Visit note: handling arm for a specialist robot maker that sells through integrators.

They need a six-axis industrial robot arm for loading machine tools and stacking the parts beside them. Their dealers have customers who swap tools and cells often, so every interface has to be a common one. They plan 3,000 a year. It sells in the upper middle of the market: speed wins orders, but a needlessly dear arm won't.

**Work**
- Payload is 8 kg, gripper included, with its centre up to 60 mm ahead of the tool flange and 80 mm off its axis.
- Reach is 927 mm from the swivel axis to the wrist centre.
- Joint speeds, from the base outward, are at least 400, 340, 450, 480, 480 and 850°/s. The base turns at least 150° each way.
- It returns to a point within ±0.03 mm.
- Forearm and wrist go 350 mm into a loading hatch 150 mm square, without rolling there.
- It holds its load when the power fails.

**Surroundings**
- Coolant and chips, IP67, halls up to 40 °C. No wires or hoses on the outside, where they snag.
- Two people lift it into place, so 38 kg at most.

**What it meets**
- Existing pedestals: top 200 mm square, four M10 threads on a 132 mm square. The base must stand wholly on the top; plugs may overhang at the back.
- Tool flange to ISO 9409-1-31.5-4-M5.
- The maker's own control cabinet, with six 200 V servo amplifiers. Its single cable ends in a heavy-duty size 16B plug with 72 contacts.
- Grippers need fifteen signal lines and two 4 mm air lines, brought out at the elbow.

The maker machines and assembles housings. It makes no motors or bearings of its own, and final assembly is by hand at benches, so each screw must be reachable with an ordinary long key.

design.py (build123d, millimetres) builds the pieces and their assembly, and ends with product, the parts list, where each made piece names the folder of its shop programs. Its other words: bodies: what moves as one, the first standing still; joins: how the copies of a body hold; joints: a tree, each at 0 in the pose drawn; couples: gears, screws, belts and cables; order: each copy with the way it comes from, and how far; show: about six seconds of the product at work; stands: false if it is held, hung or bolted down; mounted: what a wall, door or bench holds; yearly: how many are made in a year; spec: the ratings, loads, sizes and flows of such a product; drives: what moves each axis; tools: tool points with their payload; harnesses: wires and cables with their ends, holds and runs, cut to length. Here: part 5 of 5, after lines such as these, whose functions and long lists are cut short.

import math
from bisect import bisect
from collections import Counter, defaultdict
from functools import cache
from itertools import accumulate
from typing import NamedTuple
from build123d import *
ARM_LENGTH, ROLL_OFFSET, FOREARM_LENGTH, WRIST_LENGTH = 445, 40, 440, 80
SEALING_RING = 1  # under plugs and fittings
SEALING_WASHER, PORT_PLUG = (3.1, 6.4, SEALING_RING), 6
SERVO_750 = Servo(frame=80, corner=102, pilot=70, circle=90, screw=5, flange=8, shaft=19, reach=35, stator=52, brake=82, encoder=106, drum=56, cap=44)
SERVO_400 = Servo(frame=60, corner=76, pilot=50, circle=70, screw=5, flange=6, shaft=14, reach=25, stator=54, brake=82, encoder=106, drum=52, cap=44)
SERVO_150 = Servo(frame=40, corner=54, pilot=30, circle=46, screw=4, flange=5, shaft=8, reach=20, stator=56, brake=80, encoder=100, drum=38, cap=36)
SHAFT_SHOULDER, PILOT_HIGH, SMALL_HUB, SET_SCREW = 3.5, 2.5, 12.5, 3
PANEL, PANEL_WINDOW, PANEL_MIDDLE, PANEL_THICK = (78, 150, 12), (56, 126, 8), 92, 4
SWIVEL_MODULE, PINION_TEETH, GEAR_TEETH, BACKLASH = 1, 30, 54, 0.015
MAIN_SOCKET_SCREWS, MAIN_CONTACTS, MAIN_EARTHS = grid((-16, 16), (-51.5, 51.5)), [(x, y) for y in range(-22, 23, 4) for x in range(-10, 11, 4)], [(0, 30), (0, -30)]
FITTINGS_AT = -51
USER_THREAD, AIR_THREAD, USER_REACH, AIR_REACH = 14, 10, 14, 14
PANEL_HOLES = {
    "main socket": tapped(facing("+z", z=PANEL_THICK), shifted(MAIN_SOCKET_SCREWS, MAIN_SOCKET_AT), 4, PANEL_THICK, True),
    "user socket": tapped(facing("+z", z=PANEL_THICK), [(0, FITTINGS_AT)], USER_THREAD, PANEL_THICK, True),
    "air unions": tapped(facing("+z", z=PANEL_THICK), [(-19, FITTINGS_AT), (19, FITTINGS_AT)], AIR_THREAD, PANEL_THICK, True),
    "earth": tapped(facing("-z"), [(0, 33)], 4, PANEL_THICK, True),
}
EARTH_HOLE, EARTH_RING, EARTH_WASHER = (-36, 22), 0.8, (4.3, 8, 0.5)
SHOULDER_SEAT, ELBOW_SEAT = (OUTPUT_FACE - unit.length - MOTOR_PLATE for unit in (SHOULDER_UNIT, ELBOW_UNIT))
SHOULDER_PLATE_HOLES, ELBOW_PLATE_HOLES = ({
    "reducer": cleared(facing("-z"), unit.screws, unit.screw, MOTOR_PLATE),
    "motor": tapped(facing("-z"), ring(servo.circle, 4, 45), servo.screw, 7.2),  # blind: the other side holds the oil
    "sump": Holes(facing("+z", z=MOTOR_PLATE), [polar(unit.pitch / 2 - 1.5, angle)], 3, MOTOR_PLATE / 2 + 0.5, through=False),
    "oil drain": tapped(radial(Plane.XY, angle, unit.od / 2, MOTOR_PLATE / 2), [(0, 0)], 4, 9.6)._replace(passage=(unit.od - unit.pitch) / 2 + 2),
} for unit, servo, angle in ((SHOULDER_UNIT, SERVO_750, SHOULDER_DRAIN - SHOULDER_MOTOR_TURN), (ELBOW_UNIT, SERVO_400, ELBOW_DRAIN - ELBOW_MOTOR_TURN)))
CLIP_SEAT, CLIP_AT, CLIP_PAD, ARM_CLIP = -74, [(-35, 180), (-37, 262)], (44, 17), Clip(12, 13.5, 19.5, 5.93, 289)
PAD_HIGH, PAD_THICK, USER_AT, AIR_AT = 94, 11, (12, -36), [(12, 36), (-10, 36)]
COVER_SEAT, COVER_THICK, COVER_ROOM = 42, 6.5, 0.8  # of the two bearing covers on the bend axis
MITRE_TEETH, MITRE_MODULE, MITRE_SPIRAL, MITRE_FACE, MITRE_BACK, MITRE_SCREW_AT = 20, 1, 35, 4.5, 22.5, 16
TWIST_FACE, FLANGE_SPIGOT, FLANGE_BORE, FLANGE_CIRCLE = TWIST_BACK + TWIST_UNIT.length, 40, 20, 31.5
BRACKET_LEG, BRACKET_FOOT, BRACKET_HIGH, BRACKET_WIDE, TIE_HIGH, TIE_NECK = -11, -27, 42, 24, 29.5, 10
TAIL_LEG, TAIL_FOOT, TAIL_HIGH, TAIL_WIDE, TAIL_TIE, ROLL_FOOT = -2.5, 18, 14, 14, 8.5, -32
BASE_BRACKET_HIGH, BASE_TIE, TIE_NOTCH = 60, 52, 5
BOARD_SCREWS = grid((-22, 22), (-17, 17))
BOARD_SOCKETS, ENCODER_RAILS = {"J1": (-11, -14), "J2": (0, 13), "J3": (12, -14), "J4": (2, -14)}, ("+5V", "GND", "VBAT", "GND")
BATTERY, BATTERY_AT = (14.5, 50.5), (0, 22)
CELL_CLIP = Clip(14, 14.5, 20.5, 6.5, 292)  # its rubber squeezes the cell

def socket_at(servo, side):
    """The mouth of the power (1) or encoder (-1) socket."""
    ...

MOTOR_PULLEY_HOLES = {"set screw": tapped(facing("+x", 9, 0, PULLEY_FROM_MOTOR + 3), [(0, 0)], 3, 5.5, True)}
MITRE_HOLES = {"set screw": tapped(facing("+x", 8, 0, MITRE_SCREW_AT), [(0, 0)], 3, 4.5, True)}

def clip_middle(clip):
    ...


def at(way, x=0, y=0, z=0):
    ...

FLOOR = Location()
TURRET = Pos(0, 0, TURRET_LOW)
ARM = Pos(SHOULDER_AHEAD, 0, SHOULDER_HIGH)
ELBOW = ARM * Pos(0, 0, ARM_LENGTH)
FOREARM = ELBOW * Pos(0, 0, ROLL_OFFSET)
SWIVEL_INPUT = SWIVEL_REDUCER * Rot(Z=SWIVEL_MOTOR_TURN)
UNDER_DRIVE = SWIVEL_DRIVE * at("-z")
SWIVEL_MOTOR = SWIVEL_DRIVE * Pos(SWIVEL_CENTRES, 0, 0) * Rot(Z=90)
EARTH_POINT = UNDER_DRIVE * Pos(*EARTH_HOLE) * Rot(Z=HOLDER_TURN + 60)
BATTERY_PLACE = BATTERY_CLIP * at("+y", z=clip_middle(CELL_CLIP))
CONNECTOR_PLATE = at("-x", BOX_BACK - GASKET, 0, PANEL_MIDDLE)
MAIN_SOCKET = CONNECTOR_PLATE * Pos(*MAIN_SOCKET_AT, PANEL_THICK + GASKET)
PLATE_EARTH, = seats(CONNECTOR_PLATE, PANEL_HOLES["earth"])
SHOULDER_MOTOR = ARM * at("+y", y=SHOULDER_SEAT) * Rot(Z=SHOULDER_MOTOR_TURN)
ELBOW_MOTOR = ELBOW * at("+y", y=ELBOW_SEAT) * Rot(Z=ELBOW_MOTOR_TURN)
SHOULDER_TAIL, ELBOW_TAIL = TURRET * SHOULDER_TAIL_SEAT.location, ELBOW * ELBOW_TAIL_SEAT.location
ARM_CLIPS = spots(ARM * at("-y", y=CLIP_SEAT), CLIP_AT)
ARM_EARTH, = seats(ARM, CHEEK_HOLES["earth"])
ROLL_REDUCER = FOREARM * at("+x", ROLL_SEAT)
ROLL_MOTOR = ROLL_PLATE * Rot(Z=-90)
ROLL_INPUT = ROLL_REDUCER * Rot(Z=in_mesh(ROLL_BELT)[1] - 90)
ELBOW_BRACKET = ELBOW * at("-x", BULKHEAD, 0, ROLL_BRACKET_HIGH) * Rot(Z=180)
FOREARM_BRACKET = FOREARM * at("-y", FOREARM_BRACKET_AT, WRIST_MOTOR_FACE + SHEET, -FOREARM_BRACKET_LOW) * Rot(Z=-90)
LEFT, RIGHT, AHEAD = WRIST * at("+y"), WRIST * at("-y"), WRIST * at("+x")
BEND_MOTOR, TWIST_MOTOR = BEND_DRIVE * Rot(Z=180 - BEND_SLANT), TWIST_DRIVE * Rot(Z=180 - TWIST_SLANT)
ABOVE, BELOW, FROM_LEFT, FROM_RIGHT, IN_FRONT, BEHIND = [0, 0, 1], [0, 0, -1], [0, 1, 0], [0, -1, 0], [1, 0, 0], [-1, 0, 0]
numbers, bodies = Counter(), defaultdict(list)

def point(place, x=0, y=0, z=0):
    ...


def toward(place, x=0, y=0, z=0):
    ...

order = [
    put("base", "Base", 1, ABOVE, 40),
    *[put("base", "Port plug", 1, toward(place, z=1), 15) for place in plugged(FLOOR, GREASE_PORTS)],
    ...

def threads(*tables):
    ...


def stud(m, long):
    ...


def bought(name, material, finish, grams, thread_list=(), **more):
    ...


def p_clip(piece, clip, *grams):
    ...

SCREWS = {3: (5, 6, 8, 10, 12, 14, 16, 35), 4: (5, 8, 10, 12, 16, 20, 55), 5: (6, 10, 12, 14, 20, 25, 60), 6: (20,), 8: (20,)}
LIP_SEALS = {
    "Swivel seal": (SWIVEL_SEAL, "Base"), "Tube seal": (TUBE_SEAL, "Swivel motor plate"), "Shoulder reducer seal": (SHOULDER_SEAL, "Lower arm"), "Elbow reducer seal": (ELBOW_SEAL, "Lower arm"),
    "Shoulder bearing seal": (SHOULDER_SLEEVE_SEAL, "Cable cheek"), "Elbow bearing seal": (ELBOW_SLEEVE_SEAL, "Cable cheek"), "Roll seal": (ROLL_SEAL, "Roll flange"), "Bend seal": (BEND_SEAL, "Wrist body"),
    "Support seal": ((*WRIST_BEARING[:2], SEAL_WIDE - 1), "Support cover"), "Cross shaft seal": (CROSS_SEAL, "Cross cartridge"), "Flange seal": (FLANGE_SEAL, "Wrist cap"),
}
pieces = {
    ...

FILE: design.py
    **{name: bought(f"timing pulley HTD 3M, 28 teeth, 6 mm belt, bore 8 with keyway, {flanges}", "aluminium 6061", "aluminium", 15, threads(MOTOR_PULLEY_HOLES))
       for name, flanges in (("Motor pulley", "two flanges"), ("Roll motor pulley", "one flange"))},
    **{f"{hand}-hand mitre gear": bought(f"spiral mitre gear module 1, 20 teeth, {hand.lower()} hand, bore 8 with keyway, carburised", "alloy steel", "blackened steel", 16, threads(MITRE_HOLES)) for hand in ("Left", "Right")},
    "Snap ring": bought("snap ring for bores SB 16 x 1.2", "spring steel", "blackened spring steel", 0.6, flexible=True),
    "Key 6x20": bought("parallel key DIN6885 A 6 x 6 x 20, steel C45", "steel C45", "bright steel", 5.3),
    "Key 5x16": bought("parallel key DIN6885 A 5 x 5 x 16, steel C45", "steel C45", "bright steel", 3),
    "Key 2x8": bought("parallel key DIN6885 A 2 x 2 x 8, steel C45", "steel C45", "bright steel", 0.25),
    "End washer M4": bought("penny washer 4.3 x 20 x 1.25", "steel", "zinc steel", 3),
    "End washer M4 wide": bought("penny washer 4.3 x 25 x 1.25", "steel", "zinc steel", 4.7),
    "End washer M3": bought("penny washer 3.2 x 12 x 1", "steel", "zinc steel", 0.8),
    "Washer M4": {"bought": "ISO7089 M4"},
    "Clinch nut": {"bought": "CLINCH M5"},
    **{f"Dowel {size}": {"bought": f"ISO2338 {size}"} for size in ("3x8", "4x16", "5x12", "6x12", "6x16")},
    "Set screw": {"bought": f"ISO4026 M{SET_SCREW}x{SET_SCREW}"},
    "Port plug": {"bought": f"ISO4026 M{PORT_PLUG}x{PORT_PLUG}"},
    "Button screw": {"bought": "ISO7380 M4x10"},
    # Class 12.9, plated; every screw is set with threadlocker, which also seals the through threads
    **{f"Screw M{m}x{long}": {"bought": f"ISO4762 M{m}x{long}"} for m, lengths in SCREWS.items() for long in lengths},
    "Filler plug": bought("screw plug DIN908 M10x1, steel, hexagon socket 5", "mild steel S235", "zinc steel", 7.3, stud(10, 8)),
    "Stop pad": bought("polyurethane buffer cap 20 x 50, for a 14 pin", "TPU", "#0a55aa plastic", 10),
    "Standoff": {"bought": "STANDOFF M3x8"},
    **p_clip("Cable clip", ARM_CLIP, 5.9, 1.3),
    **p_clip("Battery clip", CELL_CLIP, 6.6, 1.6),
    "Battery": bought("primary encoder battery ER14505 3.6 V 2.6 Ah, sleeved, with leads", "steel", "purple plastic", 20),
    "Main socket": bought("heavy-duty bulkhead connector size 16B, 72 crimp contacts and leading earth, 250 V 10 A", "aluminium", "grey paint", 240),
    "User socket": bought("sealed circular panel connector M14x1, 17 contacts and shell, 30 V 1.5 A, with leads and cap", "brass", "black plastic", 18, stud(USER_THREAD, 9)),
    "Air union": bought("push-in bulkhead union M10x1, 4 mm tube, 10 bar", "brass", "nickel", 10, stud(AIR_THREAD, 10)),
}

DOWELLED = {
    "3x8": ("Roll reducer output", "Roll flange", "Bend reducer output", "Bend circular spline", "Bend circular spline", "Twist reducer output"), "4x16": ("Base",),
    "5x12": ("Swivel reducer output", "Elbow reducer output"), "6x12": ("Shoulder reducer output",), "6x16": ("Lower arm", "Lower arm"),
}

joins = [
    *[[f"{name}-1", f"{seat}-1", "press"] for name, (_, seat) in LIP_SEALS.items()],
    ["Stop pin-1", "Base-1", "press"], ["Stop pad-1", "Stop pin-1", "press"],
    *[[f"Dowel {size}-{k}", f"{seat}-1", "press"] for size, pressed_in in DOWELLED.items() for k, seat in enumerate(pressed_in, 1)],
    ["Shoulder bearing outer ring-1", "Cable cheek-1", "press"], ["Elbow bearing outer ring-1", "Cable cheek-1", "press"],
    ["Shoulder bearing inner ring-1", "Shoulder sleeve-1", "press"], ["Elbow bearing inner ring-1", "Elbow sleeve-1", "press"],
    ["Shoulder sleeve-1", "Turret-1", "glue"], ["Elbow sleeve-1", "Elbow housing-1", "glue"],  # gap-filling retaining compound, which lets go when warmed
    ["Wrist bearing outer ring-1", "Support cover-1", "press"], ["Wrist bearing inner ring-1", "Cross cartridge-1", "press"],
    ["Bearing 686 outer ring-1", "Bend reducer output-1", "press"], ["Bearing 686 inner ring-1", "Bend shaft-1", "press"], ["Bearing 688 outer ring-1", "Bend cover-1", "press"],
    *[[f"Bearing 688 inner ring-{k + 1}", f"{shaft} shaft-1", "press"] for k, shaft in enumerate(("Bend", "Cross", "Cross", "Twist", "Twist"))],
    *[[clinched, "Board holder-1", "press"] for clinched in ("Clinch nut-1", *(f"Standoff-{k + 1}" for k in range(len(BOARD_SCREWS))))],
    ["Cable cheek-1", "Lower arm-1", "glue"],  # flange sealant in the bolted and dowelled joint; it carries no load
    ["Battery clip liner-1", "Battery-1", "clamp"],
]


def hinge(name, on, moves, place, *limits):
    """It turns about the z axis of that place."""
    return {"name": name, "type": "hinge", "on": on, "moves": moves, "at": point(place), "axis": toward(place, z=1), **({"range": list(limits)} if limits else {})}


def shaft_hinge(name, on, place):
    return hinge(name, on, name, place)


joints = [
    hinge("swivel", "base", "turret", TURRET, -170, 170),
    hinge("shoulder", "turret", "lower arm", ARM * at("+y"), -65, 145),
    hinge("elbow", "lower arm", "elbow housing", ELBOW * at("-y"), -70, 190),
    hinge("roll", "elbow housing", "forearm", ROLL_REDUCER, -190, 190),
    hinge("bend", "forearm", "wrist", RIGHT, -135, 135),
    hinge("twist", "wrist", "flange", AHEAD * Pos(0, 0, TWIST_FACE), -360, 360),
    shaft_hinge("swivel input", "base", SWIVEL_INPUT),
    shaft_hinge("swivel rotor", "base", SWIVEL_MOTOR),
    shaft_hinge("shoulder rotor", "turret", SHOULDER_MOTOR),
    shaft_hinge("elbow rotor", "elbow housing", ELBOW_MOTOR),
    shaft_hinge("roll input", "elbow housing", ROLL_INPUT),
    shaft_hinge("roll rotor", "elbow housing", ROLL_MOTOR),
    shaft_hinge("bend input", "forearm", LEFT * Pos(0, 0, COVER_SEAT)),
    shaft_hinge("bend rotor", "forearm", BEND_MOTOR),
    shaft_hinge("twist input", "wrist", AHEAD * Pos(0, 0, MITRE_BACK)),
    shaft_hinge("cross shaft", "wrist", RIGHT * Pos(0, 0, MITRE_BACK)),
    shaft_hinge("twist rotor", "forearm", TWIST_MOTOR),
]

couples = [
    {"follows": "swivel input", "drive": "swivel", "ratio": -50, "between": ["Swivel reducer input-1", "Swivel reducer output-1"], "unit": True},
    {"follows": "swivel rotor", "drive": "swivel input", "ratio": -GEAR_TEETH / PINION_TEETH, "between": ["Swivel pinion-1", "Swivel gear-1"]},
    {"follows": "shoulder rotor", "drive": "shoulder", "ratio": -100, "between": ["Shoulder wave generator-1", "Shoulder flexspline-1"], "unit": True},
    {"follows": "elbow rotor", "drive": "elbow", "ratio": -80, "between": ["Elbow wave generator-1", "Elbow flexspline-1"], "unit": True},
    {"follows": "roll input", "drive": "roll", "ratio": -50, "between": ["Roll reducer input-1", "Roll reducer output-1"], "unit": True},
    {"follows": "roll rotor", "drive": "roll input", "between": ["Roll motor pulley-1", "Roll pulley-1"], "belt": "Roll belt-1"},
    {"follows": "bend input", "drive": "bend", "ratio": 80, "between": ["Bend wave generator-1", "Bend flexspline-1"], "unit": True},
    {"follows": "bend rotor", "drive": "bend input", "between": ["Motor pulley-1", "Bend pulley-1"], "belt": "Bend belt-1"},
    {"follows": "twist input", "drive": "twist", "ratio": -50, "between": ["Twist wave generator-1", "Twist flexspline-1"], "unit": True},
    {"follows": "cross shaft", "drive": "twist input", "ratio": -1, "between": ["Left-hand mitre gear-1", "Right-hand mitre gear-1"]},
    {"follows": "twist rotor", "drive": "cross shaft", "between": ["Motor pulley-2", "Twist pulley-1"], "belt": "Twist belt-1"},  # it also turns when the wrist bends, which the controller makes up for
]

# Axis: motor's watts, its copy and place; rated and peak torque, the lower of motor x gearing x 0.75 and the reducer's rating; speed.
# The high-torque reducers carry 1.3 times what the standard ones of their size do; those of shoulder, elbow and twist run in oil, for 6420, 6930 and 8330 rpm.
AXES = {
    "swivel": (400, 1, SWIVEL_MOTOR, 85, 281, 455), "shoulder": (750, 1, SHOULDER_MOTOR, 178, 433, 385), "elbow": (400, 2, ELBOW_MOTOR, 76, 178, 520),
    "roll": (150, 1, ROLL_MOTOR, 21, 44, 550), "bend": (150, 2, BEND_MOTOR, 19, 43, 550), "twist": (150, 3, TWIST_MOTOR, 12.5, 30, 1000),
}
drives = [{"joint": axis, "by": [f"Servo {watts} stator-{k}", f"Servo {watts} rotor-{k}"], "rated": rated, "peak": peak, "speed": speed, "brake": True, **({"with": "bend"} if axis == "twist" else {})}
          for axis, (watts, k, _, rated, peak, speed) in AXES.items()]

# Rails, all from the controller's cabinet by the main socket:
#   200 V three-phase from six servo amplifiers: 4.4 A (14 at peak) to the 750 W and 2.8 A (9.3) to each 400 W motor on AWG20, 1.6 A (5.6) to each 150 W motor on AWG22
#   24 V from six brake outputs, 0.3 A each on AWG26; the stop circuit in the cabinet cuts amplifiers and brake outputs, and the springs brake
#   5 V, 0.72 A, fused on the encoder board and shared out to the six encoders with the 3.6 V of the battery; a screened pair takes each one's data to its amplifier,
#     and its screen has a contact at both ends
#   17 user lines with their earth, and two air lines, from the connector plate to the elbow housing
# All wires are insulated for 600 V. They lie loose, so that they can twist along the swivel and roll axes, and are sleeved in the loops at shoulder and elbow.
# Ties and clips hold them to the castings on both sides of each joint. Slack in the base lets the connector plate be laid aside for a change of battery.
# Under each tie a wrap of tape keeps them off the bracket
MOTORS = {750: (SERVO_750, "AWG20", 4.4), 400: (SERVO_400, "AWG20", 2.8), 150: (SERVO_150, "AWG22", 1.6)}
SOCKET_SIDES, PLUGS = (("motor", 1), ("encoder", -1)), {"motor": "Micro-Fit 2x3", "encoder": "DF11 8"}
ROBOT_WIRE, USER_LINES = "PTFE flex torsion 600 V", 17
USER_PLUGS = {"user in": ("base", at("+x", -12, -56, 28)), "user out": ("elbow housing", ELBOW * at("-z", -68, -27, 45))}
ARM_EARTH_PIN, SUPPLY_PIN, DATA_PIN = 37, 53, 55  # the main socket's first 36 contacts are the motors'; two rows, empty but for the arm's earth, part them from the encoders'


def end(on, by, place, x, y, z, out, row, **more):
    return {"on": on, "by": by, "at": point(place, x, y, z), "out": toward(place, *out), "row": toward(place, *row), **more}


def contacts(place, points, z, prefix=""):
    return {f"{prefix}{k}": point(place, x, y, z) for k, (x, y) in enumerate(points, 1)}


def earth(washer, place, out):
    return end(f"Serrated washer-{washer}", "ring M4", place, 0, 0, EARTH_WASHER[2], out, (0, 0, 1))


def inline(name, way, mate):
    """One half of the plug pair on a user socket's leads."""
    on, place = USER_PLUGS[name]
    return {"by": f"DF11 {USER_LINES + 1}", "body": on, "at": point(place), "out": toward(place, z=way), "row": toward(place, y=1), "mates": f"{mate}.{name}", "fitted_in_place": True}


def user_wires(first, last):
    lines = [*((f"USER{k + 1}", "grey", 0.5) for k in range(USER_LINES)), ("USER_EARTH", "green-yellow", 0)]
    return [[net, f"{first}.{pin}", f"{last}.{pin}", f"AWG26 {ROBOT_WIRE} {colour}", amps] for pin, (net, colour, amps) in enumerate(lines, 1)]


def tie(bracket, place, x, z):
    return {"tie": bracket, "at": point(place, x, 0, z), "along": toward(place, z=1)}


def breakout(place, x, y, z, along):
    return {"at": point(place, x, y, z), "along": toward(place, *along)}


ends = {
    "main": end("Main socket-1", "solder", MAIN_SOCKET, 0, 0, -6, (0, 0, -1), (1, 0, 0),
                pins={**contacts(MAIN_SOCKET, MAIN_CONTACTS, -6), **contacts(MAIN_SOCKET, MAIN_EARTHS, -6, "PE")}),
    "user in": inline("user in", 1, "Base user leads"),
    "user out": inline("user out", 1, "Elbow user leads"),
    **{f"air in {k + 1}": end(f"Air union-{k + 3}", "fitting", CONNECTOR_PLATE, *p, PANEL_THICK + SEALING_RING - AIR_REACH, (0, 0, -1), (1, 0, 0)) for k, p in enumerate(PANEL_HOLES["air unions"].points)},
    **{f"air out {k + 1}": end(f"Air union-{k + 1}", "fitting", ELBOW, *p, PAD_HIGH + SEALING_RING - AIR_REACH, (0, 0, -1), (1, 0, 0)) for k, p in enumerate(AIR_AT)},
    "earth": earth(1, EARTH_POINT, (0, -1, 0)),
    "arm earth": earth(2, ARM_EARTH, (0, 1, 0)),
    "plate earth": earth(3, PLATE_EARTH, (1, 0, 0)),
    "supply": {"board": "Encoder board-1", "ref": "J1"},
    "encoders": {"board": "Encoder board-1", "ref": "J2"},
}
wires = [["VIN", f"main.{SUPPLY_PIN}", "supply.1", f"AWG24 {ROBOT_WIRE} red", 0.72], ["GND", f"main.{SUPPLY_PIN + 1}", "supply.2", f"AWG24 {ROBOT_WIRE} black", 0.72],
         ["PE", "main.PE1", "earth.1", "AWG16 PTFE 600 V green-yellow"], ["PE", "main.PE2", "plate earth.1", "AWG16 PTFE 600 V green-yellow"],
         ["PE", f"main.{ARM_EARTH_PIN}", "arm earth.1", f"AWG20 {ROBOT_WIRE} green-yellow"], *user_wires("user in", "user out")]
cables = [{"kind": "PU hose 4x2.5", "d": 4, "from": f"air in {k}", "to": f"air out {k}"} for k in (1, 2)]
for n, (axis, (watts, k, place, *_)) in enumerate(AXES.items()):
    (servo, gauge, amps), net = MOTORS[watts], axis.upper()
    for name, side in SOCKET_SIDES:
        ends[f"{axis} {name}"] = end(f"Servo {watts} encoder-{k}", PLUGS[name], place, *socket_at(servo, side), (1, 0, 0), (0, 0, 1), keyed="label of its axis")
    leads = [(f"{net}_U", gauge, "red", amps), (f"{net}_V", gauge, "white", amps), (f"{net}_W", gauge, "blue", amps), ("PE", gauge, "green-yellow", 0),
             (f"{net}_BRAKE", "AWG26", "brown", 0.3), (f"{net}_BRAKE_0V", "AWG26", "black", 0.3)]
    wires += [[name, f"main.{6 * n + pin}", f"{axis} motor.{pin}", f"{size} {ROBOT_WIRE} {colour}", load] for pin, (name, size, colour, load) in enumerate(leads, 1)]
    wires += [[rail, f"encoders.{4 * n + pin}", f"{axis} encoder.{pin}", f"AWG28 {ROBOT_WIRE} {colour}", 0.12] for pin, (rail, colour) in enumerate(zip(ENCODER_RAILS, ("red", "black", "orange", "grey")), 1)]
    cables.append({"kind": "2x0.05 screened twisted torsion robot cable PTFE", "d": 1.8, "from": "main", "to": f"{axis} encoder",
                   "cores": [[f"{net}_{core}", str(DATA_PIN + 3 * n + pin), str(5 + pin), colour, 0.02] for pin, (core, colour) in enumerate((("DATA+", "blue"), ("DATA-", "white"), ("SCREEN", "bare")))]})

holds = {
    "rear": breakout(FLOOR, 28, -56, 28, (1, 0, 0)),
    "under": breakout(UNDER_DRIVE, BRACKET_LEG + 6.6, 0, BASE_TIE + 18, (0, 0, 1)),
    "base": tie("Base bracket-1", UNDER_DRIVE, BRACKET_LEG + 6.6, BASE_TIE),
    "shoulder": tie("Tail bracket-1", SHOULDER_TAIL, TAIL_LEG - 6.6, TAIL_TIE),
    **{f"arm {k}": {"by": f"Cable clip liner-{k}", "at": point(place, z=clip_middle(ARM_CLIP)), "along": ABOVE} for k, place in enumerate(ARM_CLIPS, 1)},
    "elbow": tie("Tail bracket-2", ELBOW_TAIL, TAIL_LEG - 6.6, TAIL_TIE),
    "housing": breakout(ELBOW, -42, -25, 15, (0, 1, 1)),
    "roll": tie("Roll bracket-1", ELBOW_BRACKET, BRACKET_LEG + 4, TIE_HIGH),
    "forearm": {"tie": "Cable bracket-1", "at": point(FOREARM_BRACKET, BRACKET_LEG + 3.1, -8.5, BRACKET_HIGH - 5), "along": IN_FRONT},
}
runs = [
    {"via": ["main", 290, [-64, -15, 104], [-42, -50, 100], [0, -58, 90], [28, -42, 60], [8, -24, 32], "under"], "cover": "ties"}, ["main", 190, [-62, -20, 120], [-45, -52, 118], [-10, -62, 108], "earth"],
    ["main", 80, "plate earth"], ["arm 2", 90, "arm earth"],
    ["user in", 38, "rear"], ["air in 1", 175, [-58, -5, 26], [-35, -42, 20], "rear"], ["air in 2", 135, [-52, -42, 44], [-12, -58, 46], "rear"], ["rear", 125, [52, -36, 26], [25, -12, 26], "under"],
    ["supply", 80, [-45, 10, 26], "under"], ["encoders", 160, [-62, 32, 68], [-30, 42, 50], [-14, 12, 34], "under"], ["under", 80, "swivel motor"], ["under", 90, "swivel encoder"],
    ["under", 18, "base", 380, point(TURRET, 0, 0, 20), point(TURRET, -22, 22, 52), point(TURRET, -48, 0, 72), point(TURRET, -15, -15, 88), "shoulder"],
    {"via": ["shoulder", 241, point(ARM, 0, -98, 0), point(ARM, -10, -88, 80), "arm 1"], "cover": "braid"}, ["arm 1", 84, "arm 2"],
    {"via": ["arm 2", 250, point(ELBOW, -25, -88, -80), point(ELBOW, -5, -96, 0), "elbow"], "cover": "braid"},
    ["elbow", 170, point(ELBOW, 32, -42, -8), point(ELBOW, 0, -38, -36), point(ELBOW, -34, -38, -14), "housing"],
    *[["shoulder", 80, point(ARM, 0, -82, -42), f"shoulder {name}"] for name, _ in SOCKET_SIDES],
    ["housing", 75, "user out"], ["housing", 120, "air out 1"], ["housing", 105, "air out 2"], ["housing", 60, "roll motor"], ["housing", 60, "roll encoder"],
    *[["housing", long, point(ELBOW, -22, -38, 30), point(ELBOW, -6, -60, 36), f"elbow {name}"] for name, long in (("motor", 87), ("encoder", 85))],
    ["housing", 60, "roll", 255, point(FOREARM, 40), point(FOREARM, 120), "forearm"],
    *[["forearm", long, f"{axis} {name}"] for axis, long in (("bend", 90), ("twist", 80)) for name, _ in SOCKET_SIDES],
]
harnesses = [
    {"name": "Arm", "after": "Cable clip liner-2", "ends": ends, "holds": holds, "runs": runs, "wires": wires, "cables": cables},
    {"name": "Base user leads", "after": "User socket-2", "runs": [["socket", 110, [-55, -25, 34], "user in"]], "wires": user_wires("socket", "user in"),
     "ends": {"socket": end("User socket-2", "lead", CONNECTOR_PLATE, 0, FITTINGS_AT, PANEL_THICK + SEALING_RING - USER_REACH, (0, 0, -1), (1, 0, 0)), "user in": inline("user in", -1, "Arm")}},
    {"name": "Elbow user leads", "after": "User socket-1", "runs": [["socket", 125, "user out"]], "wires": user_wires("socket", "user out"),
     "ends": {"socket": end("User socket-1", "lead", ELBOW, *USER_AT, PAD_HIGH + SEALING_RING - USER_REACH, (0, 0, -1), (1, 0, 0)), "user out": inline("user out", -1, "Arm")}},
    {"name": "Battery", "after": "Cable clip liner-2", "runs": [["cell", 95, "board"]],
     "ends": {"cell": end("Battery-1", "lead", BATTERY_PLACE, 0, 0, -BATTERY[1] / 2, (0, 0, -1), (1, 0, 0)), "board": {"board": "Encoder board-1", "ref": "J3"}},
     "wires": [["CELL", "cell.1", "board.1", "AWG26 red", 0.001], ["GND", "cell.2", "board.2", "AWG26 black", 0.001]]},
]

product = {
    "name": "Six-axis handling robot, 8 kg",
    "yearly": 3000,
    "pieces": pieces,
    "bodies": dict(bodies),
    "joins": joins,
    "joints": joints,
    "couples": couples,
    "drives": drives,
    "tools": [{"on": "Tool flange-1", "at": point(AHEAD, z=WRIST_LENGTH), "payload_kg": 8}],
    "harnesses": harnesses,
    "order": order,
    "stands": False,
    "mounted": ["Base-1"],
    "spec": {"grams": 34400, "volts": 200, "ip": 67, "mates": [["Tool flange-1", "PCD 31.5"]]},
    "show": [
        {"move": {"swivel": -85, "shoulder": 25, "elbow": -5, "bend": -60, "twist": -85}, "seconds": 1.0},
        {"move": {"shoulder": 45, "elbow": -15, "bend": -30}, "seconds": 0.6},
        {"move": {"shoulder": 5, "elbow": 10, "bend": -95}, "seconds": 0.7},
        {"move": {"swivel": 90, "shoulder": 30, "elbow": 5, "roll": 90, "bend": -70, "twist": 180}, "seconds": 1.4},
        {"move": {"shoulder": 50, "elbow": 10, "roll": 0, "bend": -50, "twist": 280}, "seconds": 1.0},
        {"move": {"swivel": 0, "shoulder": 0, "elbow": 0, "bend": 0, "twist": 0}, "seconds": 1.3},
    ],
}
